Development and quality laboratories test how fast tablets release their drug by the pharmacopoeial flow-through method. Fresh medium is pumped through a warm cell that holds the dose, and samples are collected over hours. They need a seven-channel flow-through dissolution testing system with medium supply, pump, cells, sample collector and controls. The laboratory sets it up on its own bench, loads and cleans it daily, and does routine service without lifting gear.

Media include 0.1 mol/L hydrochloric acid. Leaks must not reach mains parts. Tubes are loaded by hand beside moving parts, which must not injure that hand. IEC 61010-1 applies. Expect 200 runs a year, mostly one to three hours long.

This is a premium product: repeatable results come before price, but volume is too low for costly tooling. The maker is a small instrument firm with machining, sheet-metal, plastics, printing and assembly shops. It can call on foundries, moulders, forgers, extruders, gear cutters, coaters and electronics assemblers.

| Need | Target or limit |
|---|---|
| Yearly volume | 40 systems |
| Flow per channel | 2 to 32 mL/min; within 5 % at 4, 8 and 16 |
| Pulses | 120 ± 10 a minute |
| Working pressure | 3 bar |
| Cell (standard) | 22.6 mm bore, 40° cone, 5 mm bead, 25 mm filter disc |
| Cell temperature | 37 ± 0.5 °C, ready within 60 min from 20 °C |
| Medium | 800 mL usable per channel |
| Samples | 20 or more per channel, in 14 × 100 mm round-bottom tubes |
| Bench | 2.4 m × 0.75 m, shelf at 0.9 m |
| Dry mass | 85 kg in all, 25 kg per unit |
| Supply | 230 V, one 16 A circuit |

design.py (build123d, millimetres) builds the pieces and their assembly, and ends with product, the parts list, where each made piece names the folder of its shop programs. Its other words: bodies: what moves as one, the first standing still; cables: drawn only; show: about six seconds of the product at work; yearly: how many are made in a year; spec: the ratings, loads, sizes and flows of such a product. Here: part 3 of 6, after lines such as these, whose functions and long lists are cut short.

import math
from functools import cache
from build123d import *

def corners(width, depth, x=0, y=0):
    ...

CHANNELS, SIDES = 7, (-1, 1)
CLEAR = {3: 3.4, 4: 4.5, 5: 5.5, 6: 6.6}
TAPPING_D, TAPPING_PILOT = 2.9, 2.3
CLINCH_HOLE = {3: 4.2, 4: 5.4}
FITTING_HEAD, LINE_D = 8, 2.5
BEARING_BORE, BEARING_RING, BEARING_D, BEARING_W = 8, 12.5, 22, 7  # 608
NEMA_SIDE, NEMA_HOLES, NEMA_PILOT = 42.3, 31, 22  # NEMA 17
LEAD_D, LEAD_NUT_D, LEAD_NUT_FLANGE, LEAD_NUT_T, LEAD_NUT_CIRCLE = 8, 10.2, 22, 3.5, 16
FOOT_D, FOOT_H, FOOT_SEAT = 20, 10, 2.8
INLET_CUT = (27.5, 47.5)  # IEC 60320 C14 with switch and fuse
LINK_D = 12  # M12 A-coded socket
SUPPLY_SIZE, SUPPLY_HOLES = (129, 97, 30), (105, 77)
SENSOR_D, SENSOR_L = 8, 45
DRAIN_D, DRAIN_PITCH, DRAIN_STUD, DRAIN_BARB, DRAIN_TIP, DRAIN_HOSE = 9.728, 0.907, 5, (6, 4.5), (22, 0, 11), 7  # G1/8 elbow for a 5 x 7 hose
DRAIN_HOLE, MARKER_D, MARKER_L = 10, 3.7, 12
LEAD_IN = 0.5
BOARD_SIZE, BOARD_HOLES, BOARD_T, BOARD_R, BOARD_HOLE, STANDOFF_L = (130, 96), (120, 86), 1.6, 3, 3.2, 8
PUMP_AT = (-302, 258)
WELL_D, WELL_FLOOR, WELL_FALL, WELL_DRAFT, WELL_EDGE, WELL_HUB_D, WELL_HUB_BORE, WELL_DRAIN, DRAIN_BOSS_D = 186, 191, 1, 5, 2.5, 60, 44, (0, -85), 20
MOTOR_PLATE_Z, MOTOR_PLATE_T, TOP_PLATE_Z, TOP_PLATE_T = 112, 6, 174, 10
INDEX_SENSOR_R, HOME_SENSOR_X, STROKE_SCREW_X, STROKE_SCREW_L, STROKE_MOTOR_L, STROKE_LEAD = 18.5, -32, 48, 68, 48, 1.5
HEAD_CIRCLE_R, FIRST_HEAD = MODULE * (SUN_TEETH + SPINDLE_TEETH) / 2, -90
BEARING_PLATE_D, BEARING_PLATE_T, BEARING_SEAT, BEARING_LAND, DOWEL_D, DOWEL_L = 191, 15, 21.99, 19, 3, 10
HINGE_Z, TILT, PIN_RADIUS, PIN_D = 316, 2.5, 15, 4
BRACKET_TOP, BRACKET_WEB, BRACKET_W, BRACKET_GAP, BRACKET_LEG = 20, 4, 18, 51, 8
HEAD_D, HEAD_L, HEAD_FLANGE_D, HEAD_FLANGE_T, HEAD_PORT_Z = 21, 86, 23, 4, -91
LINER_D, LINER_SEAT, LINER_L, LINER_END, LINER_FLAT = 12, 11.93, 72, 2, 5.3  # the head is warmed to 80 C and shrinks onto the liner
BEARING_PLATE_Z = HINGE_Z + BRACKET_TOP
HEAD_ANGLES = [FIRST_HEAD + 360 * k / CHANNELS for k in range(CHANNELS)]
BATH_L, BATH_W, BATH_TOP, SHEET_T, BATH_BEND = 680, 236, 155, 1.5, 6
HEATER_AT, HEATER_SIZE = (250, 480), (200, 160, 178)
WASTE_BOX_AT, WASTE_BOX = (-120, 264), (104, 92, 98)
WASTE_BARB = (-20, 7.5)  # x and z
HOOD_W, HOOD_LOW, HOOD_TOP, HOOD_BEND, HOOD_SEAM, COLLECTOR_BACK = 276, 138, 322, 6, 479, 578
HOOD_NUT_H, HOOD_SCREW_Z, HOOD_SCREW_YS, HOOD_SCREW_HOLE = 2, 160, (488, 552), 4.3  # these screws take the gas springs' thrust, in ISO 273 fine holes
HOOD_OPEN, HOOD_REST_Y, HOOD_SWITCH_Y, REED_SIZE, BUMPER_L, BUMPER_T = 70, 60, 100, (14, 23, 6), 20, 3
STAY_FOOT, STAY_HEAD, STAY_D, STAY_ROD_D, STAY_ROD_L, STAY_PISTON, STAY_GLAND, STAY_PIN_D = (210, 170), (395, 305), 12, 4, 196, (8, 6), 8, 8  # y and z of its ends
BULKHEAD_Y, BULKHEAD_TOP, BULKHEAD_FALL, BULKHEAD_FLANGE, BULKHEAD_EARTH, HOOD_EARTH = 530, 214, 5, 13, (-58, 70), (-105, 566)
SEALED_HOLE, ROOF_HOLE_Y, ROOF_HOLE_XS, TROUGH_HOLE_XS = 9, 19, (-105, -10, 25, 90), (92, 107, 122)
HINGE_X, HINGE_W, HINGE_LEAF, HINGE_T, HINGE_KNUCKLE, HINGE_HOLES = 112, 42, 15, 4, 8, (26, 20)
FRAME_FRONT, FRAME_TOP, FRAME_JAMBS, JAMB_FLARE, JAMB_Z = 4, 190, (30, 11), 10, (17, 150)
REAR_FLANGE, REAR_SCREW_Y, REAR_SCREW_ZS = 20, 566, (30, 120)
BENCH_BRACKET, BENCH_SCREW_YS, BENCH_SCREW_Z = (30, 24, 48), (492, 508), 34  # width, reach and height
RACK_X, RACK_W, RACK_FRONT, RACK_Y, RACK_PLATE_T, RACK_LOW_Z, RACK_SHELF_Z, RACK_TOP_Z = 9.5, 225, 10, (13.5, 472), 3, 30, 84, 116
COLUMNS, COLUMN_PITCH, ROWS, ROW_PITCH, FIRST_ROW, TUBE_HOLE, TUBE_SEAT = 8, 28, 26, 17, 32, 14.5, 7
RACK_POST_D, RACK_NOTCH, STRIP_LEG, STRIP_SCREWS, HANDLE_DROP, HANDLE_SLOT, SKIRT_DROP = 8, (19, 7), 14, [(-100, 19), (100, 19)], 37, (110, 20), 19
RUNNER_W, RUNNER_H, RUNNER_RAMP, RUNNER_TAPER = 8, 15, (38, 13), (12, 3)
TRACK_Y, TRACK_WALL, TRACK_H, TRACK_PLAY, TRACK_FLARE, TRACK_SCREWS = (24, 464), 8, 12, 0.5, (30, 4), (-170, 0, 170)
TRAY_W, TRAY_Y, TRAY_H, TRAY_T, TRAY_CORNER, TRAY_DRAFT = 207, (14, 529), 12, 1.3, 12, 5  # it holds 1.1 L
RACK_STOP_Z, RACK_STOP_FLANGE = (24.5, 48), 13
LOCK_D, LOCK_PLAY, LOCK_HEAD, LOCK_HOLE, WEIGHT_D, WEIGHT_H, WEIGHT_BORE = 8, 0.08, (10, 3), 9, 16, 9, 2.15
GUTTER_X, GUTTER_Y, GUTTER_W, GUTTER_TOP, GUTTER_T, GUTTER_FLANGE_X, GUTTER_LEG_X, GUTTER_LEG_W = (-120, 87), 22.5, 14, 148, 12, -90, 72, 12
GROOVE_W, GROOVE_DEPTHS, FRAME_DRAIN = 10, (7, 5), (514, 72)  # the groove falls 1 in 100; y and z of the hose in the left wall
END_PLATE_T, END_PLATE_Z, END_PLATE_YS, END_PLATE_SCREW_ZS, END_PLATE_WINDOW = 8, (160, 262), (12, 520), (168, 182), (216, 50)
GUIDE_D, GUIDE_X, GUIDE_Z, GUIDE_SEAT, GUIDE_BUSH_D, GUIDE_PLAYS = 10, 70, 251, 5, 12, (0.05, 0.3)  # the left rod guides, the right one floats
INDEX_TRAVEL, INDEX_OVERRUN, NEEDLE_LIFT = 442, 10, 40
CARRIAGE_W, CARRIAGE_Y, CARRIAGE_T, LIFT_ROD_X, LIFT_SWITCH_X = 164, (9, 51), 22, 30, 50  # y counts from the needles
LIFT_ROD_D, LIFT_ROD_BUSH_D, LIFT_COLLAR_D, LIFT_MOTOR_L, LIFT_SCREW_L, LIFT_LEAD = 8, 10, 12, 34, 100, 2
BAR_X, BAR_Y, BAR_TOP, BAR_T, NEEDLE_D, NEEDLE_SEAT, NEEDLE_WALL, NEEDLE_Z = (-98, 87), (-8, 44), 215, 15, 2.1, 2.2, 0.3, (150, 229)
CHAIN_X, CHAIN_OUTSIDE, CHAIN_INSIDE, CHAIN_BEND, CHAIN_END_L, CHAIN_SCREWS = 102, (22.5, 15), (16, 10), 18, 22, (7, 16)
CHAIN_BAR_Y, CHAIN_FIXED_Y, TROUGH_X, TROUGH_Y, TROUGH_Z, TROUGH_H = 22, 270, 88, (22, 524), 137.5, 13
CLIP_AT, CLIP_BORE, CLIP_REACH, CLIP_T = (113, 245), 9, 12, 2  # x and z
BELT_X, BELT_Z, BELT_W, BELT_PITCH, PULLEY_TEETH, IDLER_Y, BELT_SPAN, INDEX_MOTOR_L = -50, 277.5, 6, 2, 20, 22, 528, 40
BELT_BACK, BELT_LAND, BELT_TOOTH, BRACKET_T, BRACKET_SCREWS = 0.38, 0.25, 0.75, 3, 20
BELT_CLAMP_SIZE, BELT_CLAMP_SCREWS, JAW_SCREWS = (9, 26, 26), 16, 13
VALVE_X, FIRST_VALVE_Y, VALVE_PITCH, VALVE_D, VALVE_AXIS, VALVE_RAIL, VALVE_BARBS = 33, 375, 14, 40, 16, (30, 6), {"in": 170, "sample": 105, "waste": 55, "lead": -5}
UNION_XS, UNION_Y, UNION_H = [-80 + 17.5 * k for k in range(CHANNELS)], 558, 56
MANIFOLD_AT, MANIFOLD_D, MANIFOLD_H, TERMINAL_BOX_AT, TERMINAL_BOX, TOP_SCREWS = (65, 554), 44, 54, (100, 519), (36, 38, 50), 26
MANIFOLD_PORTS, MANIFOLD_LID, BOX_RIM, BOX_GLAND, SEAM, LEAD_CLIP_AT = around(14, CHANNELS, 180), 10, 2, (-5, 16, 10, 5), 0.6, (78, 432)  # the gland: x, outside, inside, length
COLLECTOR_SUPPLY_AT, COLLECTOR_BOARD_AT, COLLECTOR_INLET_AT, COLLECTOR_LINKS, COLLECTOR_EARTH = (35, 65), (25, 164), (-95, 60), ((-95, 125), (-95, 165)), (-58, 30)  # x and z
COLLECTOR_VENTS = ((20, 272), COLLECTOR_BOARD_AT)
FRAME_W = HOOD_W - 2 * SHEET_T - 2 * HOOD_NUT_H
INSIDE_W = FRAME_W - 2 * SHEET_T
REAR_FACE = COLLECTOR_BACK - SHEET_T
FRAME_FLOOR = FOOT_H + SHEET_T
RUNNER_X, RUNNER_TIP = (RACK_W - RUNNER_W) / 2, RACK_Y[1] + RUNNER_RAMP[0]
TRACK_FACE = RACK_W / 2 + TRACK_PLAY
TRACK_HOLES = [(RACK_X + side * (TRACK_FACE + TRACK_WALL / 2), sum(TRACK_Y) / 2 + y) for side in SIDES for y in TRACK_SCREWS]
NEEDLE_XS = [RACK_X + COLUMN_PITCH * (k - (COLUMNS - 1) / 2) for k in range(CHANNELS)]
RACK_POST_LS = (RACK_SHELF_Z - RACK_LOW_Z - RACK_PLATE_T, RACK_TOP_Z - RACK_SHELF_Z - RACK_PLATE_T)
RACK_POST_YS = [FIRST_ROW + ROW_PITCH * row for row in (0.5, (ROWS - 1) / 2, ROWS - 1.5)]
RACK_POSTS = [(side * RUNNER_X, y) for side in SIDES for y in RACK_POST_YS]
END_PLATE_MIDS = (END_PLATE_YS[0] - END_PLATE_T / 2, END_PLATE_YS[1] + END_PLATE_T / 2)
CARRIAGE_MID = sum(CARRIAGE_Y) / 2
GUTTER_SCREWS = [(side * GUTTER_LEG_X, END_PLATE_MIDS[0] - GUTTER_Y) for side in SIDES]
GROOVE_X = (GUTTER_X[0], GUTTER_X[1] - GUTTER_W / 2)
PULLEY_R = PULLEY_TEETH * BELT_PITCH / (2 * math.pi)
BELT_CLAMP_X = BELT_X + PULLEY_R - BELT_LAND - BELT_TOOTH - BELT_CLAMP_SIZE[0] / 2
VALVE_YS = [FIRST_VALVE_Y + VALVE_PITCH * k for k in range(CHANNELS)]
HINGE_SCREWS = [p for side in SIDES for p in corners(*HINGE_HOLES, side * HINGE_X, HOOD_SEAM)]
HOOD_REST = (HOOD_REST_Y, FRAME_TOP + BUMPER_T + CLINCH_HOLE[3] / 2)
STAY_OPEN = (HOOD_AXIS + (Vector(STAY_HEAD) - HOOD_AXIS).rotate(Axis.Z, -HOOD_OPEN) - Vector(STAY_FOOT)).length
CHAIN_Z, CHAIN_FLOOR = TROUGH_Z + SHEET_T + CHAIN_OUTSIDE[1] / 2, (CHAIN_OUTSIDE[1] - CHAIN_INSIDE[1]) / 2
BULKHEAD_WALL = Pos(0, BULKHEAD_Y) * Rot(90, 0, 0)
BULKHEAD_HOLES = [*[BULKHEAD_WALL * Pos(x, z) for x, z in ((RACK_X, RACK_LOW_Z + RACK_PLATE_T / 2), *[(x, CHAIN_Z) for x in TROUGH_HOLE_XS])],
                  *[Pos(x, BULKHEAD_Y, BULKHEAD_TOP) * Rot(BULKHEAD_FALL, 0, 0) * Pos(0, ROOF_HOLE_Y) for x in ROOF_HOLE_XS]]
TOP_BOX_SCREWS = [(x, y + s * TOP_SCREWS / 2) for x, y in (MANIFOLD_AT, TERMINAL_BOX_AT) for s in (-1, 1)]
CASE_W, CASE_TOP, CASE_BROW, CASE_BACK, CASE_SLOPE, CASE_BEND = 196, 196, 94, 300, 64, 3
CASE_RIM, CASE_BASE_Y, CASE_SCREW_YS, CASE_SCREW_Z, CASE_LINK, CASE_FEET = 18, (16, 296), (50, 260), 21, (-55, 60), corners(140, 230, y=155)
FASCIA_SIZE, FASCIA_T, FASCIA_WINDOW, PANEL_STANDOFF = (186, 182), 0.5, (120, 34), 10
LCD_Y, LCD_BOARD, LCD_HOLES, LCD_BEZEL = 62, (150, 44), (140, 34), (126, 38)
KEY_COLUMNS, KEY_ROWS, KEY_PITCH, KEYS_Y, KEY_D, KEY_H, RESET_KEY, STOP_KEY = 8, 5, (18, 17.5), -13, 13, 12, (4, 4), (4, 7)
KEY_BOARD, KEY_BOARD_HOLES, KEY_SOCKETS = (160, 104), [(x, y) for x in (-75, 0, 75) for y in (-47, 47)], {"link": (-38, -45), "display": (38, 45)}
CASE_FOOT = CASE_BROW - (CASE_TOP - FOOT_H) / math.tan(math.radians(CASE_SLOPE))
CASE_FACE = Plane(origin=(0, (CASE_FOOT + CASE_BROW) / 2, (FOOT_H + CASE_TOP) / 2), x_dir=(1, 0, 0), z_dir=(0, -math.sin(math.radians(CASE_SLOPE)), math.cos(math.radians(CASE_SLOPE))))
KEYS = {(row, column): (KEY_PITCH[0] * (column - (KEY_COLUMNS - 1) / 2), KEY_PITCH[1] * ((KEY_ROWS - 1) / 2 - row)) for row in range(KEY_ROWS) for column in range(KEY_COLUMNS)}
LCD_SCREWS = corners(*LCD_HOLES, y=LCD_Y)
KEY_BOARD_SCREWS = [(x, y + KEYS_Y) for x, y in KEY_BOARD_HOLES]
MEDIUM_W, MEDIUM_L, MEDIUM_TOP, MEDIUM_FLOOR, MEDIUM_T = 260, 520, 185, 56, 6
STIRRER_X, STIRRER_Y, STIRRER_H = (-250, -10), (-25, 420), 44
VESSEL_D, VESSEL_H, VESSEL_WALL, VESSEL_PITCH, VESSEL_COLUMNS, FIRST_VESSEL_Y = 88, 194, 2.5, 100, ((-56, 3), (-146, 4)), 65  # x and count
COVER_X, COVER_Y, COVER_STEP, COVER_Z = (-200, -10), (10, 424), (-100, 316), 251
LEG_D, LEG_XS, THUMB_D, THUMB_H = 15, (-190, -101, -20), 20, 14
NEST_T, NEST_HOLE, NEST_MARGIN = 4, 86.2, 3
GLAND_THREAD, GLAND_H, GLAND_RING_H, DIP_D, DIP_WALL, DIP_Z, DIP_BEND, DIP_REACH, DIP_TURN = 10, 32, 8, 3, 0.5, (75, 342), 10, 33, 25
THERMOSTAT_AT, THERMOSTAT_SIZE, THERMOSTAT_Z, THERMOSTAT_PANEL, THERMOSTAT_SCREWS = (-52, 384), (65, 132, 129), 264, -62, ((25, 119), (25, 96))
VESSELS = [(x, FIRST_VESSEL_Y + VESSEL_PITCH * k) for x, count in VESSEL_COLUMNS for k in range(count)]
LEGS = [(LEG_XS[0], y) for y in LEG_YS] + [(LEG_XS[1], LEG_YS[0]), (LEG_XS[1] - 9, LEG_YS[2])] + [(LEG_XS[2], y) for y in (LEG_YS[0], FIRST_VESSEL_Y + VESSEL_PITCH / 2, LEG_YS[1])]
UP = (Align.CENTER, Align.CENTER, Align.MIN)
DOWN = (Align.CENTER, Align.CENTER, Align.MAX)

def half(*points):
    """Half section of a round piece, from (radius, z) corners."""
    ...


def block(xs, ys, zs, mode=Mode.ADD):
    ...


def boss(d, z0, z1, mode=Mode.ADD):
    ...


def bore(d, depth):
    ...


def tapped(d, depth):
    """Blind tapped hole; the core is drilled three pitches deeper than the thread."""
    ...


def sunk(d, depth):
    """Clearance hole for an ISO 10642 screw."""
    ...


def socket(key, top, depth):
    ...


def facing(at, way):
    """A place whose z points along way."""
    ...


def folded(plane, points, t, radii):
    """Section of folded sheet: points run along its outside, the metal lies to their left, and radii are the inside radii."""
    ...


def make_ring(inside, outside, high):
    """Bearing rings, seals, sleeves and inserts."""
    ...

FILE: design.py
@cache
def make_flow_heater():
    wide, deep, high = HEATER_SIZE
    with BuildPart() as heater:
        block((-wide / 2, wide / 2), (-deep / 2, deep / 2), (FOOT_H, high))
        fillet(heater.edges().filter_by(Axis.X).group_by(Axis.Z)[-1], 4)
        with Locations(*corners(wide - 40, deep - 40)):
            boss(FOOT_D, 0, FOOT_H)
        with Locations(facing((-wide / 2, -40, 45), (-1, 0, 0)), facing((wide / 2, -40, 95), (1, 0, 0))):
            boss(10, 0, 22)  # hose barbs
    return heater.part


@cache
def make_heater_pump():
    with BuildPart() as pump:
        block((-38, 38), (-26, 26), (0, 10))
        with Locations(Pos(0, 0, 30) * ALONG_X):
            boss(46, -36, 22)
            boss(34, 22, 48)
        block((-38, 24), (-20, 20), (44, 62))
        fillet(pump.edges().group_by(Axis.Z)[-1], 4)
    return pump.part


@cache
def make_waste_box():
    wide, deep, high = WASTE_BOX
    with BuildPart() as box:
        with BuildSketch():
            RectangleRounded(wide, deep, 4)
        extrude(amount=high)
        with BuildSketch(Plane.XY.offset(2)):
            RectangleRounded(wide - 4, deep - 4, 2)
        extrude(amount=high, mode=Mode.SUBTRACT)
        with Locations(facing((WASTE_BARB[0], deep / 2, WASTE_BARB[1]), (0, 1, 0))):
            boss(10, 0, 20)
            boss(8, -2, 20, Mode.SUBTRACT)
    return box.part


# ---------------------------------------------------------------- Fraction collector

@cache
def make_collector_frame():
    side, high = FRAME_W / 2, FRAME_TOP - FOOT_H
    start = FRAME_FRONT + JAMB_FLARE + 2 * SHEET_T
    with BuildPart() as frame:
        extrude(folded(Plane.XZ.offset(-start), [(-side, high), (-side, 0), (side, 0), (side, high)], SHEET_T, [SHEET_T] * 2), REAR_FACE - start, dir=(0, 1, 0))
        block((3 * SHEET_T - side, side - 3 * SHEET_T), (FRAME_FRONT, start), (0, SHEET_T))  # sill
        jambs = Plane.XY.offset(JAMB_Z[0] - FOOT_H)
        for points in ([(-side, 2 * start), (-side, FRAME_FRONT), (FRAME_JAMBS[0] - JAMB_FLARE - side, FRAME_FRONT), (FRAME_JAMBS[0] - side, FRAME_FRONT + JAMB_FLARE)],
                       [(side - FRAME_JAMBS[1], FRAME_FRONT), (side, FRAME_FRONT), (side, 2 * start)]):
            extrude(folded(jambs, points, SHEET_T, [SHEET_T] * (len(points) - 2)), JAMB_Z[1] - JAMB_Z[0], dir=(0, 0, 1))
        with Locations(*[(x, y, SHEET_T) for x, y in TRACK_HOLES]):
            bore(CLEAR[3], SHEET_T)
        for s in (-1, 1):  # ears above the jambs carry the front plate
            block((s * side, s * INSIDE_W / 2), (FRAME_FRONT - 1, start), (JAMB_Z[1] + 4 - FOOT_H, high))
        for spots, d in (([*[(y, HOOD_SCREW_Z) for y in HOOD_SCREW_YS], *[(y, BENCH_SCREW_Z) for y in BENCH_SCREW_YS]], CLINCH_HOLE[4]), ([(REAR_SCREW_Y, z) for z in REAR_SCREW_ZS], CLEAR[3]),
                         ([STAY_FOOT, *[(y, z) for y in END_PLATE_MIDS for z in END_PLATE_SCREW_ZS]], CLEAR[3])):
            with Locations(*[Pos(0, y, z - FOOT_H) * ALONG_X for y, z in spots]):
                Hole(d / 2)
        with Locations(facing((-side, FRAME_DRAIN[0], FRAME_DRAIN[1] - FOOT_H), (-1, 0, 0))):
            bore(DRAIN_HOLE, SHEET_T)
    return frame.part


@cache
def make_bench_bracket():
    """x counts from the face of its nuts. It ends 1 above the bench, so that its screw, which is left out, presses the feet down."""
    wide, reach, high = BENCH_BRACKET
    with BuildPart() as bracket:
        extrude(folded(Plane.XZ, [(0, high), (0, 1), (reach, 1)], SHEET_T, [SHEET_T]), wide / 2, both=True)
        with Locations(*[Pos(0, y - sum(BENCH_SCREW_YS) / 2, BENCH_SCREW_Z) * ALONG_X for y in BENCH_SCREW_YS]):
            Hole(CLEAR[4] / 2)
        with Locations((reach - 10, 0)):
            Hole(CLEAR[5] / 2)
    return bracket.part


def tray_body(inset, top=TRAY_H):
    """The tray's outside, or with an inset the room within it."""
    lean = math.tan(math.radians(TRAY_DRAFT))
    less = inset + lean * (TRAY_H - inset)
    with BuildPart(mode=Mode.PRIVATE) as body:
        with BuildSketch(Plane.XY.offset(inset)):
            RectangleRounded(TRAY_W - 2 * less, TRAY_Y[1] - TRAY_Y[0] - 2 * less, TRAY_CORNER - less)
        extrude(amount=top - inset, taper=-TRAY_DRAFT)
        fillet(body.edges().group_by(Axis.Z)[0], 3.5 - inset)
    return body.part


@cache
def make_drip_tray():
    """It lies loose between the tracks, and draws out at the front. A rack that is the wrong way round meets it with its skirt."""
    with BuildPart() as tray:
        add(tray_body(0))
        add(tray_body(TRAY_T), mode=Mode.SUBTRACT)
    return tray.part


@cache
def make_rack_track():
    """x counts from the rack's middle; both ends are flared, so that one piece serves both sides."""
    end, (run, flare), back = (TRACK_Y[1] - TRACK_Y[0]) / 2, TRACK_FLARE, TRACK_FACE + TRACK_WALL
    with BuildPart() as track:
        with BuildSketch():
            Polygon((back, -end), (back, end), (TRACK_FACE + flare, end), (TRACK_FACE, end - run), (TRACK_FACE, run - end), (TRACK_FACE + flare, -end), align=None)
        extrude(amount=TRACK_H)
        block((RUNNER_X - RUNNER_W / 2, back), (-end, end), (0, RACK_LOW_Z - RUNNER_H - FRAME_FLOOR))
        with Locations(*[(back - TRACK_WALL / 2, y) for y in TRACK_SCREWS]):
            Hole(1.5)
    return track.part


@cache
def make_rack_stop():
    """y is up, and its flanges point to -z."""
    side, (low, top) = INSIDE_W / 2, RACK_STOP_Z
    with BuildPart() as stop:
        extrude(folded(Plane.XZ.offset(-low), [(side, -RACK_STOP_FLANGE), (side, 0), (-side, 0), (-side, -RACK_STOP_FLANGE)], SHEET_T, [SHEET_T] * 2), top - low, dir=(0, 1, 0))
        with Locations((RACK_X, RACK_LOW_Z + RACK_PLATE_T / 2)):
            bore(SENSOR_D + 0.4, SHEET_T)
        with Locations(*[(RACK_X + s * RUNNER_X, 0) for s in SIDES]):
            block((-RUNNER_W / 2 - 1.5, RUNNER_W / 2 + 1.5), (low, RACK_LOW_Z + 1.5), (-SHEET_T, 0), Mode.SUBTRACT)
    return stop.part


@cache
def make_chain_trough():
    wall = INSIDE_W / 2
    with BuildPart() as trough:
        section = folded(Plane.XZ.offset(-TROUGH_Y[0]), [(TROUGH_X, TROUGH_H), (TROUGH_X, 0), (wall, 0), (wall, TROUGH_H)], SHEET_T, [SHEET_T] * 2)
        extrude(section, TROUGH_Y[1] - TROUGH_Y[0], dir=(0, 1, 0))
        with Locations(*[(CHAIN_X, CHAIN_FIXED_Y + y) for y in CHAIN_SCREWS]):
            Hole(1.5)
    return trough.part


@cache
def make_chain_end():
    """End link of the cable chain, which leaves it toward -y; the lines are tied down on its open floor."""
    (wide, high), (room, headroom), floor = CHAIN_OUTSIDE, CHAIN_INSIDE, CHAIN_FLOOR
    with BuildPart() as link:
        block((-wide / 2, wide / 2), (0, CHAIN_END_L), (0, high))
        chamfer(link.edges().filter_by(Axis.X).group_by(Axis.Y)[-1].sort_by(Axis.Z)[-1], headroom)
        block((-room / 2, room / 2), (0, CHAIN_END_L), (floor, floor + headroom), Mode.SUBTRACT)
        block((-room / 2, room / 2), (3, CHAIN_END_L), (floor, high), Mode.SUBTRACT)
        with Locations(*[(0, y, floor) for y in CHAIN_SCREWS]):
            sunk(3, floor)
    return link.part


@cache
def make_tube_clip():
    """P-clip; its screw stands at the origin, and the tubes pass along y."""
    r = CLIP_BORE / 2 + CLIP_T / 2
    with BuildPart() as clip:
        block((-5, CLIP_REACH), (-5, 5), (0, CLIP_T))
        Hole(CLEAR[4] / 2)
        with Locations(Pos(CLIP_REACH, 0, r + 0.1) * Rot(90, 0, 0)):
            Cylinder(r, 10)
            Cylinder(CLIP_BORE / 2, 10, mode=Mode.SUBTRACT)
    return clip.part


@cache
def make_hood_bumper():
    """Edge trim; the top of the frame's wall lies on z = 0."""
    with BuildPart() as trim:
        block((-SHEET_T / 2 - 1, SHEET_T / 2 + 1), (-BUMPER_L / 2, BUMPER_L / 2), (-7, BUMPER_T))
        block((-SHEET_T / 2, SHEET_T / 2), (-BUMPER_L / 2, BUMPER_L / 2), (-7, 0), Mode.SUBTRACT)
    return trim.part

@cache
def make_rear_panel():
    """Seen from inside: y is up, z points into the collector."""
    side, low, top = INSIDE_W / 2, FOOT_H + 3 * SHEET_T, HOOD_TOP - 3 * SHEET_T
    with BuildPart() as panel:
        extrude(folded(Plane.XZ.offset(-low), [(-side, REAR_FLANGE), (-side, 0), (side, 0), (side, REAR_FLANGE)], SHEET_T, [SHEET_T] * 2), FRAME_TOP - low, dir=(0, 1, 0))
        block((2 * SHEET_T + 2 - side, side - 2 * SHEET_T - 2), (FRAME_TOP, top), (0, SHEET_T))
        with Locations(*[Pos(0, z, REAR_FACE - REAR_SCREW_Y) * ALONG_X for z in REAR_SCREW_ZS]):
            Hole(TAPPING_PILOT / 2)
        with BuildSketch():
            for spots, d in ((corners(*SUPPLY_HOLES, *COLLECTOR_SUPPLY_AT), CLEAR[3]), (corners(*BOARD_HOLES, *COLLECTOR_BOARD_AT), CLINCH_HOLE[3]), (COLLECTOR_LINKS, LINK_D + 0.3), ([COLLECTOR_EARTH], 4)):
                with Locations(*spots):
                    Circle(d / 2)
            with Locations(COLLECTOR_INLET_AT):
                RectangleRounded(*INLET_CUT, 1)
            with Locations(*COLLECTOR_VENTS), GridLocations(10, 0, 13, 1):
                SlotOverall(44, 3, rotation=90)
        extrude(amount=SHEET_T, mode=Mode.SUBTRACT)
    return panel.part


@cache
def make_bulkhead():
    """Wall and roof of the mains bay. The roof sheds drips forward, and all seams are sealed with silicone."""
    side, lip = INSIDE_W / 2, REAR_FACE - 2 * SHEET_T
    eaves = BULKHEAD_TOP + (lip - BULKHEAD_Y) * math.tan(math.radians(BULKHEAD_FALL))
    with BuildPart() as wall:
        points = [(lip, eaves + BULKHEAD_FLANGE), (lip, eaves), (BULKHEAD_Y, BULKHEAD_TOP), (BULKHEAD_Y, FRAME_FLOOR), (BULKHEAD_Y + BULKHEAD_FLANGE, FRAME_FLOOR)]
        extrude(folded(Plane.YZ, points, SHEET_T, [SHEET_T] * 3), side, both=True)
        for s in SIDES:  # clear of the frame's bends
            block((s * side, s * (side - SHEET_T)), (BULKHEAD_Y, lip), (FRAME_FLOOR, FRAME_FLOOR + 3 * SHEET_T), Mode.SUBTRACT)
        for spots, d in ((BULKHEAD_HOLES, SEALED_HOLE), ([BULKHEAD_WALL * Pos(*BULKHEAD_EARTH)], 4)):
            with Locations(*spots):
                bore(d, SHEET_T)
    return wall.part


@cache
def make_cable_grommet():
    """The membrane that closes round the lead is left out."""
    r = SEALED_HOLE / 2
    with BuildPart() as grommet:
        revolve(half((2.6, -SHEET_T - 1.5), (r + 0.5, -SHEET_T - 1.5), (r + 1, -SHEET_T), (r, -SHEET_T), (r, 0), (r + 1.5, 0), (r + 1, 1.8), (2.6, 1.8)))
    return grommet.part


def stay_eye():
    with Locations(ALONG_X):
        Cylinder(STAY_D / 2, STAY_D)
        Cylinder(STAY_PIN_D / 2 + 0.05, STAY_D, mode=Mode.SUBTRACT)


@cache
def make_stay_rod():
    """z counts from its eye."""
    with BuildPart() as rod:
        boss(STAY_ROD_D, 0, STAY_ROD_L)
        boss(STAY_PISTON[0], STAY_ROD_L, STAY_ROD_L + STAY_PISTON[1])
        stay_eye()
    return rod.part


@cache
def make_stay_tube():
    """z counts from its eye; the piston meets the gland when the hood is open."""
    gland, r, rod, piston = STAY_ROD_L - STAY_OPEN, STAY_D / 2 - 0.2, STAY_ROD_D / 2 + 0.03, STAY_PISTON[0] / 2 + 0.03
    with BuildPart() as tube:
        revolve(half((0, 0), (3, 0), (3, -9), (r, -11), (r, gland - STAY_GLAND), (rod, gland - STAY_GLAND), (rod, gland), (piston, gland), (piston, -15), (0, -15)))
        stay_eye()
    return tube.part


@cache
def make_stay_pin(length):
    """Sleeve nut; it stands on z = 0."""
    with BuildPart() as pin:
        revolve(half((1.5, 0), (STAY_PIN_D / 2, 0), (STAY_PIN_D / 2, length), (5.5, length), (5.5, length + 1.5), (0, length + 1.5), (0, 8), (1.5, 8)))
        socket(4, length + 1.5, 3)
    return pin.part


@cache
def make_reed_case():
    with BuildPart() as case:
        Box(*REED_SIZE, align=UP)
        fillet(case.edges().filter_by(Axis.Z), 1.5)
    return case.part


@cache
def make_hood():
    with BuildPart() as hood:
        extrude(folded(Plane.YZ, [(HOOD_SEAM - 1, HOOD_TOP), (0, HOOD_TOP), (0, HOOD_LOW)], SHEET_T, [HOOD_BEND]), HOOD_W / 2, both=True)
        with Locations(*[p for p in HINGE_SCREWS if p[1] < HOOD_SEAM]):
            Hole(TAPPING_PILOT / 2)
        with Locations(*[(VALVE_X, y) for y in VALVE_YS]):
            Hole(CLEAR[3] / 2)
        with Locations(LEAD_CLIP_AT):
            Hole(CLEAR[4] / 2)
    return hood.part


@cache
def make_hood_side():
    with BuildPart() as side:
        with BuildSketch() as outline:
            with Locations((SHEET_T, HOOD_LOW)):
                Rectangle(HOOD_SEAM - 1 - SHEET_T, HOOD_TOP - SHEET_T - HOOD_LOW, align=(Align.MIN, Align.MIN))
            fillet(outline.vertices().group_by(Axis.X)[0].sort_by(Axis.Y)[-1], HOOD_BEND)
            with Locations(HOOD_REST):
                Circle(CLINCH_HOLE[3] / 2, mode=Mode.SUBTRACT)
            with Locations(STAY_HEAD):
                Circle(CLEAR[3] / 2, mode=Mode.SUBTRACT)
        extrude(amount=SHEET_T)
    return side.part


@cache
def make_rear_hood():
    side = HOOD_W / 2
    with BuildPart() as hood:
        section = folded(Plane.XZ.offset(-HOOD_SEAM - 1), [(side, HOOD_LOW), (side, HOOD_TOP), (-side, HOOD_TOP), (-side, HOOD_LOW)], SHEET_T, [SHEET_T] * 2)
        extrude(section, COLLECTOR_BACK - HOOD_SEAM - 1, dir=(0, 1, 0))
        for spots, d in (([p for p in HINGE_SCREWS if p[1] > HOOD_SEAM], TAPPING_PILOT), ([(x, UNION_Y) for x in UNION_XS], CLEAR[6]), (TOP_BOX_SCREWS, CLEAR[3]), ([TERMINAL_BOX_AT], 8), ([HOOD_EARTH], 4)):
            with Locations(*spots):
                Hole(d / 2)
        with Locations(*[Pos(0, y, HOOD_SCREW_Z) * ALONG_X for y in HOOD_SCREW_YS]):
            Hole(HOOD_SCREW_HOLE / 2)
    return hood.part


@cache
def make_hinge_leaf(way):
    """The hood's leaf (way -1) has the middle knuckle, the rear leaf the outer two."""
    third, r = HINGE_W / 6, HINGE_KNUCKLE / 2
    with BuildPart() as leaf:
        block((-HINGE_W / 2, HINGE_W / 2), (way * (r + 0.2), way * HINGE_LEAF), (0, HINGE_T))
        fillet(leaf.edges().filter_by(Axis.Z).group_by(Axis.Y)[-(way > 0)], 2)
        for span in [(0.1 - third, third - 0.1)] if way < 0 else [(-HINGE_W / 2, -third), (third, HINGE_W / 2)]:
            block(span, (0, way * (r + 1)), (0, HINGE_T))
            with Locations(Pos(0, 0, r + 0.5) * ALONG_X):
                boss(HINGE_KNUCKLE, *span)
        with Locations(*[p for p in corners(*HINGE_HOLES) if p[1] * way > 0]):
            Hole(1.6)
    return leaf.part


@cache
def make_clinch_nut():
    with BuildPart() as nut:
        revolve(half((2, -0.9), (CLINCH_HOLE[4] / 2, -0.9), (CLINCH_HOLE[4] / 2, 0), (3.95, 0), (3.95, HOOD_NUT_H), (2, HOOD_NUT_H)))
    return nut.part


def rack_plate(hole, strip_screws=STRIP_SCREWS):
    with BuildPart(mode=Mode.PRIVATE) as plate:
        with BuildSketch() as outline:
            with Locations((0, sum(RACK_Y) / 2)):
                Rectangle(RACK_W, RACK_Y[1] - RACK_Y[0])
            fillet(outline.vertices().group_by(Axis.Y)[0], 2)
            fillet(outline.vertices().group_by(Axis.Y)[-1], 10)
        extrude(amount=RACK_PLATE_T)
        with Locations((0, FIRST_ROW + ROW_PITCH * (ROWS - 1) / 2)), GridLocations(COLUMN_PITCH, ROW_PITCH, COLUMNS, ROWS):
            Hole(hole / 2)
        with Locations(*RACK_POSTS):
            Hole(CLEAR[4] / 2)
        for screw in strip_screws:
            with Locations(screw):
                Hole(1.5)
    return plate.part


@cache
def make_rack_top():
    with BuildPart() as top:
        add(rack_plate(TUBE_HOLE))
        with Locations((0, FIRST_ROW + ROW_PITCH * ROWS / 2)), GridLocations(0, ROW_PITCH, 1, ROWS):
            Hole(LOCK_HOLE / 2)
    return top.part


@cache
def make_rack_shelf():
    return rack_plate(TUBE_HOLE, ())


@cache
def make_rack_floor():
    with BuildPart() as floor:
        add(rack_plate(TUBE_SEAT))
        with BuildSketch():
            with Locations((0, RACK_Y[1])):
                RectangleRounded(RACK_NOTCH[0], 2 * RACK_NOTCH[1], 1.5)  # clears the rack switch's nut
        extrude(amount=RACK_PLATE_T, mode=Mode.SUBTRACT)
    return floor.part


def rack_strip(drop, slot=None):
    with BuildPart() as strip:
        extrude(folded(Plane.YZ, [(RACK_FRONT + STRIP_LEG, SHEET_T), (RACK_FRONT, SHEET_T), (RACK_FRONT, SHEET_T - drop)], SHEET_T, [SHEET_T]), RACK_W / 2, both=True)
        with Locations(*STRIP_SCREWS):
            Hole(CLEAR[3] / 2)
        if slot:
            with BuildSketch(Plane.XZ.offset(-RACK_FRONT)):
                with Locations((0, -drop / 2)):
                    SlotOverall(*slot)
            extrude(amount=-SHEET_T, mode=Mode.SUBTRACT)
    return strip.part


@cache
def make_rack_handle():
    return rack_strip(HANDLE_DROP, HANDLE_SLOT)


@cache
def make_rack_skirt():
    """It hangs below the drip tray's rim, so a rack that is the wrong way round stops at the mouth."""
    return rack_strip(SKIRT_DROP)


def rack_post(high):
    with BuildPart() as post:
        revolve(half((0, -11), (1.5, -11), (2, -10.5), (2, -1.5), (1.45, -1.5), (1.45, 0), (RACK_POST_D / 2, 0), (RACK_POST_D / 2, high), (0, high)))
        with Locations((0, 0, high)):
            tapped(4, 9)
    return post.part


@cache
def make_rack_post():
    return rack_post(RACK_POST_LS[0])


@cache
def make_rack_spacer():
    return rack_post(RACK_POST_LS[1])


def make_rack_runner(pointed=True):
    """Its ramped and pointed end leads the rack in, and lifts it from the bench onto the track."""
    (run, taper), side = RUNNER_TAPER, RUNNER_W / 2
    with BuildPart() as runner:
        with BuildSketch(Plane.YZ):
            Polygon((RACK_Y[0], 0), (RACK_Y[0], 3 - RUNNER_H), (RACK_Y[0] + 6, -RUNNER_H), (RACK_Y[1], -RUNNER_H), (RUNNER_TIP, RUNNER_RAMP[1] - RUNNER_H), (RUNNER_TIP, 0), align=None)
        extrude(amount=side, both=True)
        if pointed:
            with BuildSketch():
                Polygon((side, RUNNER_TIP - run), (side, RUNNER_TIP), (side - taper, RUNNER_TIP), align=None)
                mirror(about=Plane.YZ)
            extrude(amount=-RUNNER_H, mode=Mode.SUBTRACT)
        with Locations(*[(0, y) for y in RACK_POST_YS]):
            tapped(4, 10)
    return runner.part


@cache
def make_lock_pin():
    """It hangs loose in the bar and sinks into the rack's top by its own weight, 0.3 N, so it cannot pinch; z counts from the bar's top."""
    r, (head, high), tip = (LOCK_D - LOCK_PLAY) / 2, LOCK_HEAD, NEEDLE_Z[0] - BAR_TOP
    with BuildPart() as pin:
        revolve(half((0, tip), (r - 1, tip), (r, tip + 3), (r, 0), (head / 2, 0), (head / 2, high - LEAD_IN), (head / 2 - LEAD_IN, high), (0, high)))
    return pin.part


@cache
def make_purge_gutter():
    """Before each sample the needles stand over it while the lines are flushed. y counts from its groove, z from its top."""
    (outlet, right), side, front = GUTTER_X, GUTTER_W / 2, END_PLATE_YS[0] - END_PLATE_T - GUTTER_Y
    fall = math.degrees(math.atan2(GROOVE_DEPTHS[0] - GROOVE_DEPTHS[1], GROOVE_X[1] - GROOVE_X[0]))
    with BuildPart(mode=Mode.PRIVATE) as groove:
        with BuildSketch():
            SlotCenterPoint((sum(GROOVE_X) / 2, 0), (outlet, 0), GROOVE_W)
        extrude(amount=-GUTTER_T)
        split(bisect_by=Plane(Pos(outlet, 0, -GROOVE_DEPTHS[0]) * Rot(0, -fall, 0)))
    with BuildPart() as gutter:
        with BuildSketch() as outline:
            Polygon((outlet, -side), (GUTTER_FLANGE_X, -side), (GUTTER_FLANGE_X, front), (right, front), (right, side), (outlet, side), align=None)
            with Locations((outlet, 0)):
                Circle(DRAIN_BOSS_D / 2)
            fillet([v for v in outline.vertices() if v.X > outlet], 4)
        extrude(amount=-GUTTER_T)
        add(groove.part, mode=Mode.SUBTRACT)
        with Locations((outlet, 0)):
            Hole(DRAIN_D / 2)
        with Locations(*[Pos(x, y, -GUTTER_T) * FLIP for x, y in GUTTER_SCREWS]):
            sunk(3, GUTTER_T)
    return gutter.part


@cache
def make_end_plate():
    """Its inner face lies on z = 0, and y is up."""
    low, top = END_PLATE_Z
    with BuildPart() as plate:
        with BuildSketch():
            with Locations((0, (low + top) / 2)):
                Rectangle(INSIDE_W, top - low)
                with Locations((0, -6)):
                    RectangleRounded(*END_PLATE_WINDOW, 10, mode=Mode.SUBTRACT)
            with Locations(*[(side * GUTTER_LEG_X, (low + GUTTER_TOP) / 2) for side in SIDES]):
                Rectangle(GUTTER_LEG_W, low - GUTTER_TOP)  # the front plate's legs carry the gutter
        extrude(amount=-END_PLATE_T)
        with Locations((-GUIDE_X, GUIDE_Z), (GUIDE_X, GUIDE_Z)):
            bore(GUIDE_D, GUIDE_SEAT)
        with Locations((0, GUIDE_Z)):
            Hole(SENSOR_D / 2)
        with Locations(CLIP_AT):
            Hole(2)
        for side in SIDES:
            with Locations(*[facing((side * INSIDE_W / 2, z, -END_PLATE_T / 2), (side, 0, 0)) for z in END_PLATE_SCREW_ZS], facing((side * GUTTER_LEG_X, GUTTER_TOP, -END_PLATE_T / 2), (0, -1, 0)),
                           *[facing((side * BELT_X + s * BRACKET_SCREWS / 2, top, -END_PLATE_T / 2), (0, 1, 0)) for s in (-1, 1)]):
                tapped(3, 9)
    return plate.part


@cache
def make_carriage():
    with BuildPart() as carriage:
        with BuildSketch():
            RectangleRounded(CARRIAGE_W, CARRIAGE_Y[1] - CARRIAGE_Y[0], 3)
        extrude(amount=-CARRIAGE_T)
        Hole(NEMA_PILOT / 2 + 0.05)
        for spots, d in ((corners(NEMA_HOLES, NEMA_HOLES), CLEAR[3]), ([(-LIFT_ROD_X, 0), (LIFT_ROD_X, 0)], LIFT_ROD_BUSH_D), ([(LIFT_SWITCH_X, 0)], SENSOR_D)):
            with Locations(*spots):
                Hole(d / 2)
        with Locations(*[(BELT_CLAMP_X, s * BELT_CLAMP_SCREWS / 2) for s in (-1, 1)]):
            tapped(3, 10)
        with Locations(*[Pos(side * GUIDE_X, 0, GUIDE_Z - END_PLATE_Z[1]) * Rot(90, 0, 0) for side in SIDES]):
            Hole(GUIDE_BUSH_D / 2)
    return carriage.part


@cache
def make_needle_bar():
    (left, right), (front, back), tab = BAR_X, BAR_Y, CHAIN_X + 13
    with BuildPart() as bar:
        with BuildSketch() as outline:
            Polygon((left, front), (right, front), (right, CHAIN_BAR_Y), (tab, CHAIN_BAR_Y), (tab, back), (left, back), align=None)
            fillet(outline.vertices(), 4)
        extrude(amount=-BAR_T)
        for spots, d in (([(x, 0) for x in NEEDLE_XS], NEEDLE_SEAT), ([(RACK_X, ROW_PITCH / 2)], LOCK_D), ([(CHAIN_X, CHAIN_BAR_Y + y) for y in CHAIN_SCREWS], 3)):
            with Locations(*spots):
                Hole(d / 2)
        with Locations((0, CARRIAGE_MID)):
            Hole(LEAD_NUT_D / 2 + 0.1)
            with PolarLocations(LEAD_NUT_CIRCLE / 2, 2):
                Hole(1.5)
            with PolarLocations(LIFT_ROD_X, 2):
                Hole(3)
        with Locations((LIFT_SWITCH_X, CARRIAGE_MID)):
            Hole(2)  # for the screw that the home switch senses
    return bar.part


@cache
def make_needle():
    """It fills open tubes, so its end is blunt."""
    with BuildPart() as needle:
        boss(NEEDLE_D, *NEEDLE_Z)
        boss(NEEDLE_D - 2 * NEEDLE_WALL, *NEEDLE_Z, Mode.SUBTRACT)
    return needle.part


@cache
def make_needle_weight():
    """The needle hangs by it, loose in the bar, and rides up on whatever it meets with 0.15 N."""
    r, b = WEIGHT_D / 2, WEIGHT_BORE / 2
    with BuildPart() as weight:
        revolve(half((b, 0), (r - LEAD_IN, 0), (r, LEAD_IN), (r, WEIGHT_H - LEAD_IN), (r - LEAD_IN, WEIGHT_H), (b, WEIGHT_H)))
    return weight.part


@cache
def make_lift_rod():
    r, collar = LIFT_ROD_D / 2 - 0.02, END_PLATE_Z[1] - CARRIAGE_T - 1 - BAR_TOP
    clip = collar + CARRIAGE_T + 2 + NEEDLE_LIFT
    with BuildPart() as rod:
        revolve(half((0, 1 - BAR_T), (2.3, 1 - BAR_T), (3, 1.7 - BAR_T), (3, -2), (2.2, -2), (2.2, 0), (LIFT_COLLAR_D / 2, 0), (LIFT_COLLAR_D / 2, collar), (r, collar), (r, clip), (3, clip), (3, clip + 0.8),
                     (r, clip + 0.8), (r, clip + 2.5), (r - 0.5, clip + 3), (0, clip + 3)))
    return rod.part


@cache
def make_e_clip():
    with BuildPart() as clip:
        boss(12, 0, 0.7)
        Hole(3)
        block((0, 6), (-2.6, 2.6), (0, 0.7), Mode.SUBTRACT)
    return clip.part


@cache
def make_motor_bracket():
    front = END_PLATE_YS[1] - IDLER_Y - BELT_SPAN
    with BuildPart() as bracket:
        with BuildSketch():
            with Locations((0, (front + NEMA_SIDE / 2) / 2)):
                RectangleRounded(42, NEMA_SIDE / 2 - front, 3)
            Circle(NEMA_PILOT / 2 + 0.2, mode=Mode.SUBTRACT)
            with Locations(*corners(NEMA_HOLES, NEMA_HOLES), *[(s * BRACKET_SCREWS / 2, front + END_PLATE_T / 2) for s in (-1, 1)]):
                Circle(CLEAR[3] / 2, mode=Mode.SUBTRACT)
        extrude(amount=BRACKET_T)
    return bracket.part


@cache
def make_idler_bracket():
    """With the belt tight, its nose is level with the end plate's face and clear of the hood."""
    screws = END_PLATE_MIDS[0] - IDLER_Y
    with BuildPart() as bracket:
        with BuildSketch():
            with Locations((0, -4.5)):
                RectangleRounded(42, 25, 3)
            with Locations(*[(s * BRACKET_SCREWS / 2, screws) for s in (-1, 1)]):
                SlotCenterToCenter(7, CLEAR[3], rotation=90, mode=Mode.SUBTRACT)  # open to the front, for tensioning the belt
        extrude(amount=BRACKET_T)
        Hole(2.5)
    return bracket.part


@cache
def make_index_shaft():
    with BuildPart() as shaft:
        boss(5, -6.8, 24)
        block((2, 3), (-3, 3), (5, 24), Mode.SUBTRACT)
    return shaft.part


def pulley(bore_d, hub):
    """GT2 pulley; z counts from the middle of the belt."""
    with BuildPart() as wheel:
        boss(2 * (PULLEY_R - BELT_LAND), -3.5, 3.5)
        with PolarLocations(PULLEY_R - BELT_LAND, PULLEY_TEETH):
            Box(2 * BELT_TOOTH, 1.2, 7, mode=Mode.SUBTRACT)
        boss(16, 3.5, 4.5)
        boss(16, -4.5 - hub, -3.5)
        Hole(bore_d / 2)
        if hub:
            with Locations(Pos(8, 0, -4.5 - hub / 2) * ALONG_X):
                bore(3, 8)
    return wheel.part


@cache
def make_pulley():
    return pulley(5, 7)


@cache
def make_idler():
    return pulley(8.04, 0)


@cache
def make_idler_axle():
    high = BELT_Z - END_PLATE_Z[1] - BRACKET_T
    with BuildPart() as axle:
        revolve(half((2.6, -high), (5, -high), (5, -4.8), (4, -4.8), (4, 4.8), (5, 4.8), (5, 5.5), (2.6, 5.5)))
    return axle.part


def belt_loop(r, teeth=()):
    runs = [Wire.make_polygon([(side * x, y, -BELT_W / 2) for x, y in ((r, 0), *teeth, (r, BELT_SPAN))], close=False) for side in SIDES]
    turns = [Edge.make_three_point_arc(*[(x, y + bulge, -BELT_W / 2) for x, bulge in ((-r, 0), (0, side * r), (r, 0))]) for y, side in ((0, -1), (BELT_SPAN, 1))]
    return Wire([*runs[0].edges(), *runs[1].edges(), *turns])


@cache
def make_belt():
    land, tip = PULLEY_R - BELT_LAND, PULLEY_R - BELT_LAND - BELT_TOOTH
    teeth = [(x, y + along) for y in range(6, BELT_SPAN - 4, BELT_PITCH) for x, along in ((land, -0.6), (tip, -0.3), (tip, 0.3), (land, 0.6))]
    with BuildPart() as belt:
        extrude(Face(belt_loop(PULLEY_R + BELT_BACK), [belt_loop(land, teeth)]), BELT_W, dir=(0, 0, 1), clean=False)
    return belt.part


@cache
def make_belt_clamp():
    with BuildPart() as clamp:
        with BuildSketch():
            RectangleRounded(*BELT_CLAMP_SIZE[:2], 1)
        extrude(amount=BELT_CLAMP_SIZE[2])
        with Locations((0, -BELT_CLAMP_SCREWS / 2), (0, BELT_CLAMP_SCREWS / 2)):
            Hole(CLEAR[3] / 2)
        with Locations(*[Pos(0, 0, BELT_Z - END_PLATE_Z[1] + s * JAW_SCREWS / 2) * ALONG_X for s in (-1, 1)]):
            Hole(CLEAR[3] / 2)
    return clamp.part


@cache
def make_belt_jaw():
    with BuildPart() as jaw:
        with BuildSketch():
            RectangleRounded(JAW_SCREWS + 8, BELT_CLAMP_SIZE[1], 2)
        extrude(amount=-BRACKET_T)
        with Locations((-JAW_SCREWS / 2, 0), (JAW_SCREWS / 2, 0)):
            Hole(1.5)
    return jaw.part


@cache
def make_valve_rail():
    with BuildPart() as rail:
        with BuildSketch():
            RectangleRounded(VALVE_RAIL[0], VALVE_PITCH * CHANNELS, 2)
            with GridLocations(0, VALVE_PITCH, 1, CHANNELS):
                Circle(CLEAR[4] / 2, mode=Mode.SUBTRACT)
        extrude(amount=VALVE_RAIL[1])
    return rail.part


def barb(name):
    return Pos(0, 0, VALVE_AXIS) * Rot(0, 90 - VALVE_BARBS[name], 0) * Pos(0, 0, VALVE_D / 2)


@cache
def make_valve():
    wide = VALVE_PITCH / 2 - 0.2
    with BuildPart() as valve:
        with Locations(Pos(0, 0, VALVE_AXIS) * Rot(90, 0, 0)):
            boss(VALVE_D, -wide, wide)
            boss(28, wide - 1.5, wide, Mode.SUBTRACT)
            boss(19, wide - 1.5, wide)
        split(bisect_by=Plane.XY)
        with Locations(*[barb(name) for name in VALVE_BARBS]):
            boss(6, -1, 4)
        with Locations(FLIP):
            bore(3, 6)
    return valve.part


@cache
def make_union():
    """The tube passes through it uncut."""
    b = LINE_D / 2 + 0.05
    with BuildPart() as union:
        revolve(half((b, -9), (3, -9), (3, 0), (5, 0), (5, 5), (3.5, 6), (3.5, 22), (5, 23), (5, 30), (2.5, 32), (2.5, UNION_H - 12), (4, UNION_H - 11), (4, UNION_H - 1), (3, UNION_H), (b, UNION_H)))
    return union.part


@cache
def make_waste_manifold():
    with BuildPart() as manifold:
        Cylinder(MANIFOLD_D / 2, MANIFOLD_H, align=UP)
        fillet(manifold.edges().group_by(Axis.Z)[-1], 4)
        with Locations((0, 0, MANIFOLD_H - MANIFOLD_LID)):
            add(make_ring(MANIFOLD_D - 2 * SEAM, MANIFOLD_D + 1, SEAM), mode=Mode.SUBTRACT)  # the lid's seam
        with Locations((0, 0, MANIFOLD_H)), Locations(*MANIFOLD_PORTS):
            boss(6, 0, 4)
        with Locations(facing((0, 0, 20), (0, 1, 0))):
            boss(8, 0, MANIFOLD_D / 2 + 12)
        with Locations(*[Pos(0, s * TOP_SCREWS / 2) * FLIP for s in (-1, 1)]):
            bore(3, 8)
    return manifold.part


@cache
def make_terminal_box():
    (wide, deep, high), (gland_x, gland_d, seal_d, gland_l) = TERMINAL_BOX, BOX_GLAND
    with BuildPart() as box:
        Box(wide, deep, high, align=UP)
        fillet(box.edges().filter_by(Axis.Y).group_by(Axis.Z)[-1], 3)
        with BuildSketch(Plane.XZ.offset(deep / 2)):  # the lid's seam
            with Locations((0, high / 2)):
                RectangleRounded(wide - 2 * BOX_RIM, high - 2 * BOX_RIM, 2)
                RectangleRounded(wide - 2 * BOX_RIM - 2 * SEAM, high - 2 * BOX_RIM - 2 * SEAM, 2 - SEAM, mode=Mode.SUBTRACT)
        extrude(amount=-SEAM, mode=Mode.SUBTRACT)
        with Locations(facing((gland_x, -deep / 2, high / 2), (0, -1, 0))):
            boss(gland_d, 0, gland_l)
            boss(seal_d, 0, gland_l, Mode.SUBTRACT)
        with Locations(*[Pos(0, s * TOP_SCREWS / 2) * FLIP for s in (-1, 1)]):
            bore(3, 8)
    return box.part


# ---------------------------------------------------------------- Controller

@cache
def make_controller_case():
    with BuildPart() as case:
        extrude(folded(Plane.YZ, [(CASE_BACK, FOOT_H), (CASE_BACK, CASE_TOP), (CASE_BROW, CASE_TOP), (CASE_FOOT, FOOT_H)], SHEET_T, [CASE_BEND] * 2), CASE_W / 2, both=True)
        with BuildSketch(CASE_FACE):
            with Locations((0, LCD_Y)):
                RectangleRounded(LCD_BEZEL[0] + 1, LCD_BEZEL[1] + 1, 1)
            with Locations(*[(x, y + KEYS_Y) for x, y in KEYS.values()]):
                Circle(KEY_D / 2 + 0.5)
            with Locations(*LCD_SCREWS, *KEY_BOARD_SCREWS):
                Circle(CLINCH_HOLE[3] / 2)
        extrude(amount=-SHEET_T, mode=Mode.SUBTRACT)
        with Locations(facing((CASE_LINK[0], CASE_BACK, CASE_LINK[1]), (0, 1, 0))):
            bore(LINK_D + 0.3, SHEET_T)
    return case.part


@cache
def make_controller_side():
    inward = SHEET_T / math.sin(math.radians(CASE_SLOPE))
    low, top = FOOT_H + 1, CASE_TOP - SHEET_T
    slope = lambda z: (CASE_FOOT + inward + (z - FOOT_H) / math.tan(math.radians(CASE_SLOPE)), z)
    with BuildPart() as side:
        with BuildSketch() as outline:
            Polygon(slope(low), (CASE_BACK - SHEET_T, low), (CASE_BACK - SHEET_T, top), slope(top), align=None)
            fillet(outline.vertices().group_by(Axis.Y)[-1], CASE_BEND)
            with Locations(*[(y, CASE_SCREW_Z) for y in CASE_SCREW_YS]):
                Circle(CLEAR[3] / 2, mode=Mode.SUBTRACT)
        extrude(amount=SHEET_T)
    return side.part


@cache
def make_controller_base():
    side = CASE_W / 2 - SHEET_T
    with BuildPart() as base:
        extrude(folded(Plane.XZ.offset(-CASE_BASE_Y[0]), [(-side, CASE_RIM), (-side, 0), (side, 0), (side, CASE_RIM)], SHEET_T, [SHEET_T] * 2), CASE_BASE_Y[1] - CASE_BASE_Y[0], dir=(0, 1, 0))
        with Locations(*[Pos(0, y, CASE_SCREW_Z - FOOT_H) * ALONG_X for y in CASE_SCREW_YS]):
            Hole(TAPPING_PILOT / 2)
    return base.part


@cache
def make_fascia():
    with BuildPart() as fascia:
        with BuildSketch():
            RectangleRounded(*FASCIA_SIZE, 1)
            with Locations((0, LCD_Y)):
                RectangleRounded(*FASCIA_WINDOW, 0.5, mode=Mode.SUBTRACT)
            with Locations(*[(x, y + KEYS_Y) for x, y in KEYS.values()]):
                Circle(KEY_D / 2 + 0.3, mode=Mode.SUBTRACT)
        extrude(amount=FASCIA_T)
    return fascia.part


@cache
def make_key_board():
    with BuildPart() as board:
        with BuildSketch():
            RectangleRounded(*KEY_BOARD, BOARD_R)
            with Locations(*KEY_BOARD_HOLES):
                Circle(BOARD_HOLE / 2, mode=Mode.SUBTRACT)
        extrude(amount=BOARD_T)
    return board.part


@cache
def make_key():
    with BuildPart() as key:
        Box(10, 10, 4.5, align=UP)
        revolve(half((0, 4.5), (3, 4.5), (3, 6), (KEY_D / 2, 6), (KEY_D / 2, KEY_H - 0.8), (KEY_D / 2 - 0.8, KEY_H), (0, KEY_H)))
    return key.part


# ---------------------------------------------------------------- Medium bath

def acrylic_plate(xs, ys):
    with BuildPart() as plate:
        block(xs, ys, (0, MEDIUM_T))
    return plate.part


@cache
def make_medium_side():
    return acrylic_plate((0, MEDIUM_L), (0, MEDIUM_TOP))


@cache
def make_medium_end():
    return acrylic_plate((MEDIUM_T - MEDIUM_W, -MEDIUM_T), (MEDIUM_FLOOR - MEDIUM_T, MEDIUM_TOP))


@cache
def make_medium_floor():
    return acrylic_plate((MEDIUM_T - MEDIUM_W, -MEDIUM_T), (MEDIUM_T, MEDIUM_L - MEDIUM_T))


def cover_outline(margin=0):
    (left, right), (front, back) = [(low - margin, high + margin) for low, high in (COVER_X, COVER_Y)]
    step_x, step_y = (v + margin for v in COVER_STEP)
    with BuildSketch(mode=Mode.PRIVATE) as outline:
        Polygon((left, front), (right, front), (right, step_y), (step_x, step_y), (step_x, back), (left, back), align=None)
        fillet(outline.vertices(), 6)
    return outline.sketch


@cache
def make_vessel_cover():
    with BuildPart() as cover:
        extrude(cover_outline(), MEDIUM_T)
        for spots, d in ((LEGS, CLEAR[5]), (VESSELS, GLAND_THREAD)):
            with Locations(*spots):
                Hole(d / 2)
    return cover.part


@cache
def make_vessel_nest():
    """It keeps the vessels over their stirrers; the cover, on legs cemented into it, holds them down as they empty."""
    with BuildPart() as nest:
        extrude(cover_outline(NEST_MARGIN), NEST_T)
        for spots, d in ((LEGS, LEG_D + 0.1), (VESSELS, NEST_HOLE)):
            with Locations(*spots):
                Hole(d / 2)
    return nest.part


@cache
def make_cover_leg():
    with BuildPart() as leg:
        Cylinder(LEG_D / 2, COVER_Z - MEDIUM_FLOOR, align=DOWN)
        chamfer(leg.edges().group_by(Axis.Z)[0], 1)
        tapped(5, 12)
    return leg.part

@cache
def make_thumb_screw():
    with BuildPart() as screw:
        revolve(half((0, -16), (2, -16), (2.5, -15.5), (2.5, 0), (5.5, 0), (5.5, 2), (THUMB_D / 2, 3), (THUMB_D / 2, THUMB_H - 1), (THUMB_D / 2 - 1, THUMB_H), (0, THUMB_H)))
        with PolarLocations(THUMB_D / 2 + 0.4, 12):
            Cylinder(1.2, THUMB_H, align=UP, mode=Mode.SUBTRACT)
    return screw.part


@cache
def make_vessel():
    with BuildPart() as vessel:
        Cylinder(VESSEL_D / 2, VESSEL_H, align=UP)
        fillet(vessel.edges().group_by(Axis.Z)[0], 8)
        offset(amount=-VESSEL_WALL, openings=vessel.faces().sort_by(Axis.Z)[-1])
    return vessel.part


@cache
def make_stirring_bar():
    with BuildPart() as bar:
        Box(30, 7, 7, align=UP)
        chamfer(bar.edges().filter_by(Axis.X), 2)
    return bar.part


@cache
def make_gland():
    r = GLAND_THREAD / 2
    with BuildPart() as gland:
        revolve(half((DIP_D / 2, -MEDIUM_T), (r, -MEDIUM_T), (r, GLAND_RING_H), (6.5, GLAND_RING_H), (6.5, GLAND_H - 8), (4, GLAND_H - 6), (3.5, GLAND_H), (DIP_D / 2, GLAND_H)))
    return gland.part


@cache
def make_dip_tube():
    low, top = DIP_Z
    with BuildPart() as tube:
        with BuildLine(Plane.XZ) as path:
            FilletPolyline((0, low), (0, top), (DIP_REACH, top), radius=DIP_BEND)
        with BuildSketch(Plane.XY.offset(low)):
            Circle(DIP_D / 2)
            Circle(DIP_D / 2 - DIP_WALL, mode=Mode.SUBTRACT)
        sweep(path=path.wire())
    return tube.part


@cache
def make_stirrer():
    (left, right), (front, back) = STIRRER_X, STIRRER_Y
    with BuildPart() as stirrer:
        with BuildSketch(Plane.YZ.offset(left)):
            Polygon((front, 6), (back, 6), (back, STIRRER_H), (front + 30, STIRRER_H), (front, 20), align=None)
        extrude(amount=right - left)
        with Locations(*corners(right - left - 40, back - front - 60, (left + right) / 2, (front + back) / 2)):
            boss(FOOT_D, 0, 6)
    return stirrer.part


@cache
def make_stirrer_keys():
    """They lie on the stirrer's sloping front."""
    with BuildPart() as keys:
        block((-85, 85), (-2, 2), (0, 0.2))
        for x, wide in ((-75, 20), (-45, 20), (-15, 20), (65, 40)):
            block((x - wide / 2, x + wide / 2), (-8, 8), (0, 2))
    return keys.part


@cache
def make_thermostat():
    wide, deep, high = THERMOSTAT_SIZE
    with BuildPart() as head:
        Box(*THERMOSTAT_SIZE, align=UP)
        fillet(head.edges().filter_by(Axis.Y).group_by(Axis.Z)[-1], 3)
        block((3 - wide / 2, wide / 2 - 3), (-deep / 2, THERMOSTAT_PANEL), (0, high - 2), Mode.SUBTRACT)  # the cover stands proud of the end panel
        with Locations(*[Pos(x, THERMOSTAT_PANEL, z) * Rot(90, 0, 0) for x, z in THERMOSTAT_SCREWS]):
            Cone(2.8, 2, 1.6, align=UP)  # screw heads
        block((wide / 2, wide / 2 + 0.6), (-22, 22), (3, 13))  # rating plate
    return head.part


@cache
def make_thermostat_controls():
    wide = THERMOSTAT_SIZE[0]
    with BuildPart() as controls:
        block((wide / 2, wide / 2 + 4), (-22, 22), (14, 52))
    return controls.part


@cache
def make_thermostat_knob(d, high):
    with BuildPart() as knob:
        Cylinder(d / 2, high, align=UP)
        chamfer(knob.edges().group_by(Axis.Z)[-1], 1)
        with PolarLocations(d / 2 + 0.4, 12):
            Cylinder(1.2, high, align=UP, mode=Mode.SUBTRACT)
    return knob.part


@cache
def make_thermostat_sockets():
    """Cord entry, fuse holder and probe socket; y is up."""
    with BuildPart() as sockets:
        with Locations((-8, 64), (18, 64)):
            Cone(6, 5, 6, align=UP)
        block((5, 28), (39, 45), (0, 2))
        for xs, ys in (((-8, 18), (63.7, 64.3)), ((17.7, 18.3), (42, 64))):
            block(xs, ys, (0, 0.2))
    return sockets.part


@cache
def make_thermostat_stem():
    """Guard plate, wall clamp, pump and heating coil; z counts from the head."""
    wall, low = -THERMOSTAT_AT[0] - MEDIUM_T, MEDIUM_FLOOR + 15 - THERMOSTAT_Z
    rim = MEDIUM_TOP - THERMOSTAT_Z
    with BuildPart() as stem:
        block((-25, wall), (-25, 25), (-3, 0))
        block((wall - 3, wall), (-25, 25), (rim - 35, 0))
        block((wall, wall + MEDIUM_T + 4), (-25, 25), (rim, rim + 4))
        block((wall + MEDIUM_T, wall + MEDIUM_T + 4), (-25, 25), (rim - 30, rim))
        boss(8, low, -3)
        boss(36, low, low + 16)
        with Locations((0, -20), (0, 20)):
            boss(7, low + 8, -3)
    return stem.part


# ---------------------------------------------------------------- Places

FLIP = Rot(180, 0, 0)
ALONG_X = Rot(0, 90, 0)

PUMP = Pos(*PUMP_AT)
STATIONS = [PUMP * Rot(0, 0, a) * Pos(HEAD_CIRCLE_R, 0, HINGE_Z) for a in HEAD_ANGLES]
SPINDLES = [s * Rot(0, 0, 180) for s in STATIONS]  # the service position: every ball inboard, every cup open outward
CARRIERS = [s * Rot(0, -TILT, 0) for s in STATIONS]
BALLS = [(c.inverse() * s * Pos(PIN_RADIUS, 0)).position for c, s in zip(CARRIERS, SPINDLES)]  # as each carrier sees its ball
PISTONS = [c * Pos(0, 0, b.Z) * Rot(0, 0, math.degrees(math.atan2(b.Y, b.X))) for c, b in zip(CARRIERS, BALLS)]
HEAD_PORTS = [c * Pos(0, side * LINER_FLAT, HEAD_PORT_Z) * Rot(-90 * side, 0, 0) for c in CARRIERS for side in (-1, 1)]
SHAFT_SEATS = [*[s * Pos(0, 0, BRACKET_TOP) for s in STATIONS], PUMP * Pos(0, 0, BEARING_PLATE_Z)]
BEARING_SEATS = [s * Pos(0, 0, z) for s in SHAFT_SEATS for z in (0, BEARING_PLATE_T - BEARING_W)]
GEAR_SEATS = [s * Pos(0, 0, BEARING_PLATE_T) for s in SHAFT_SEATS]
MOTOR_PLATE = PUMP * Pos(0, 0, MOTOR_PLATE_Z)
STROKE_MOTOR = MOTOR_PLATE * Pos(STROKE_SCREW_X, 0)
INDEX_SENSOR = MOTOR_PLATE * Pos(0, -INDEX_SENSOR_R, MOTOR_PLATE_T) * Rot(0, 0, -90)
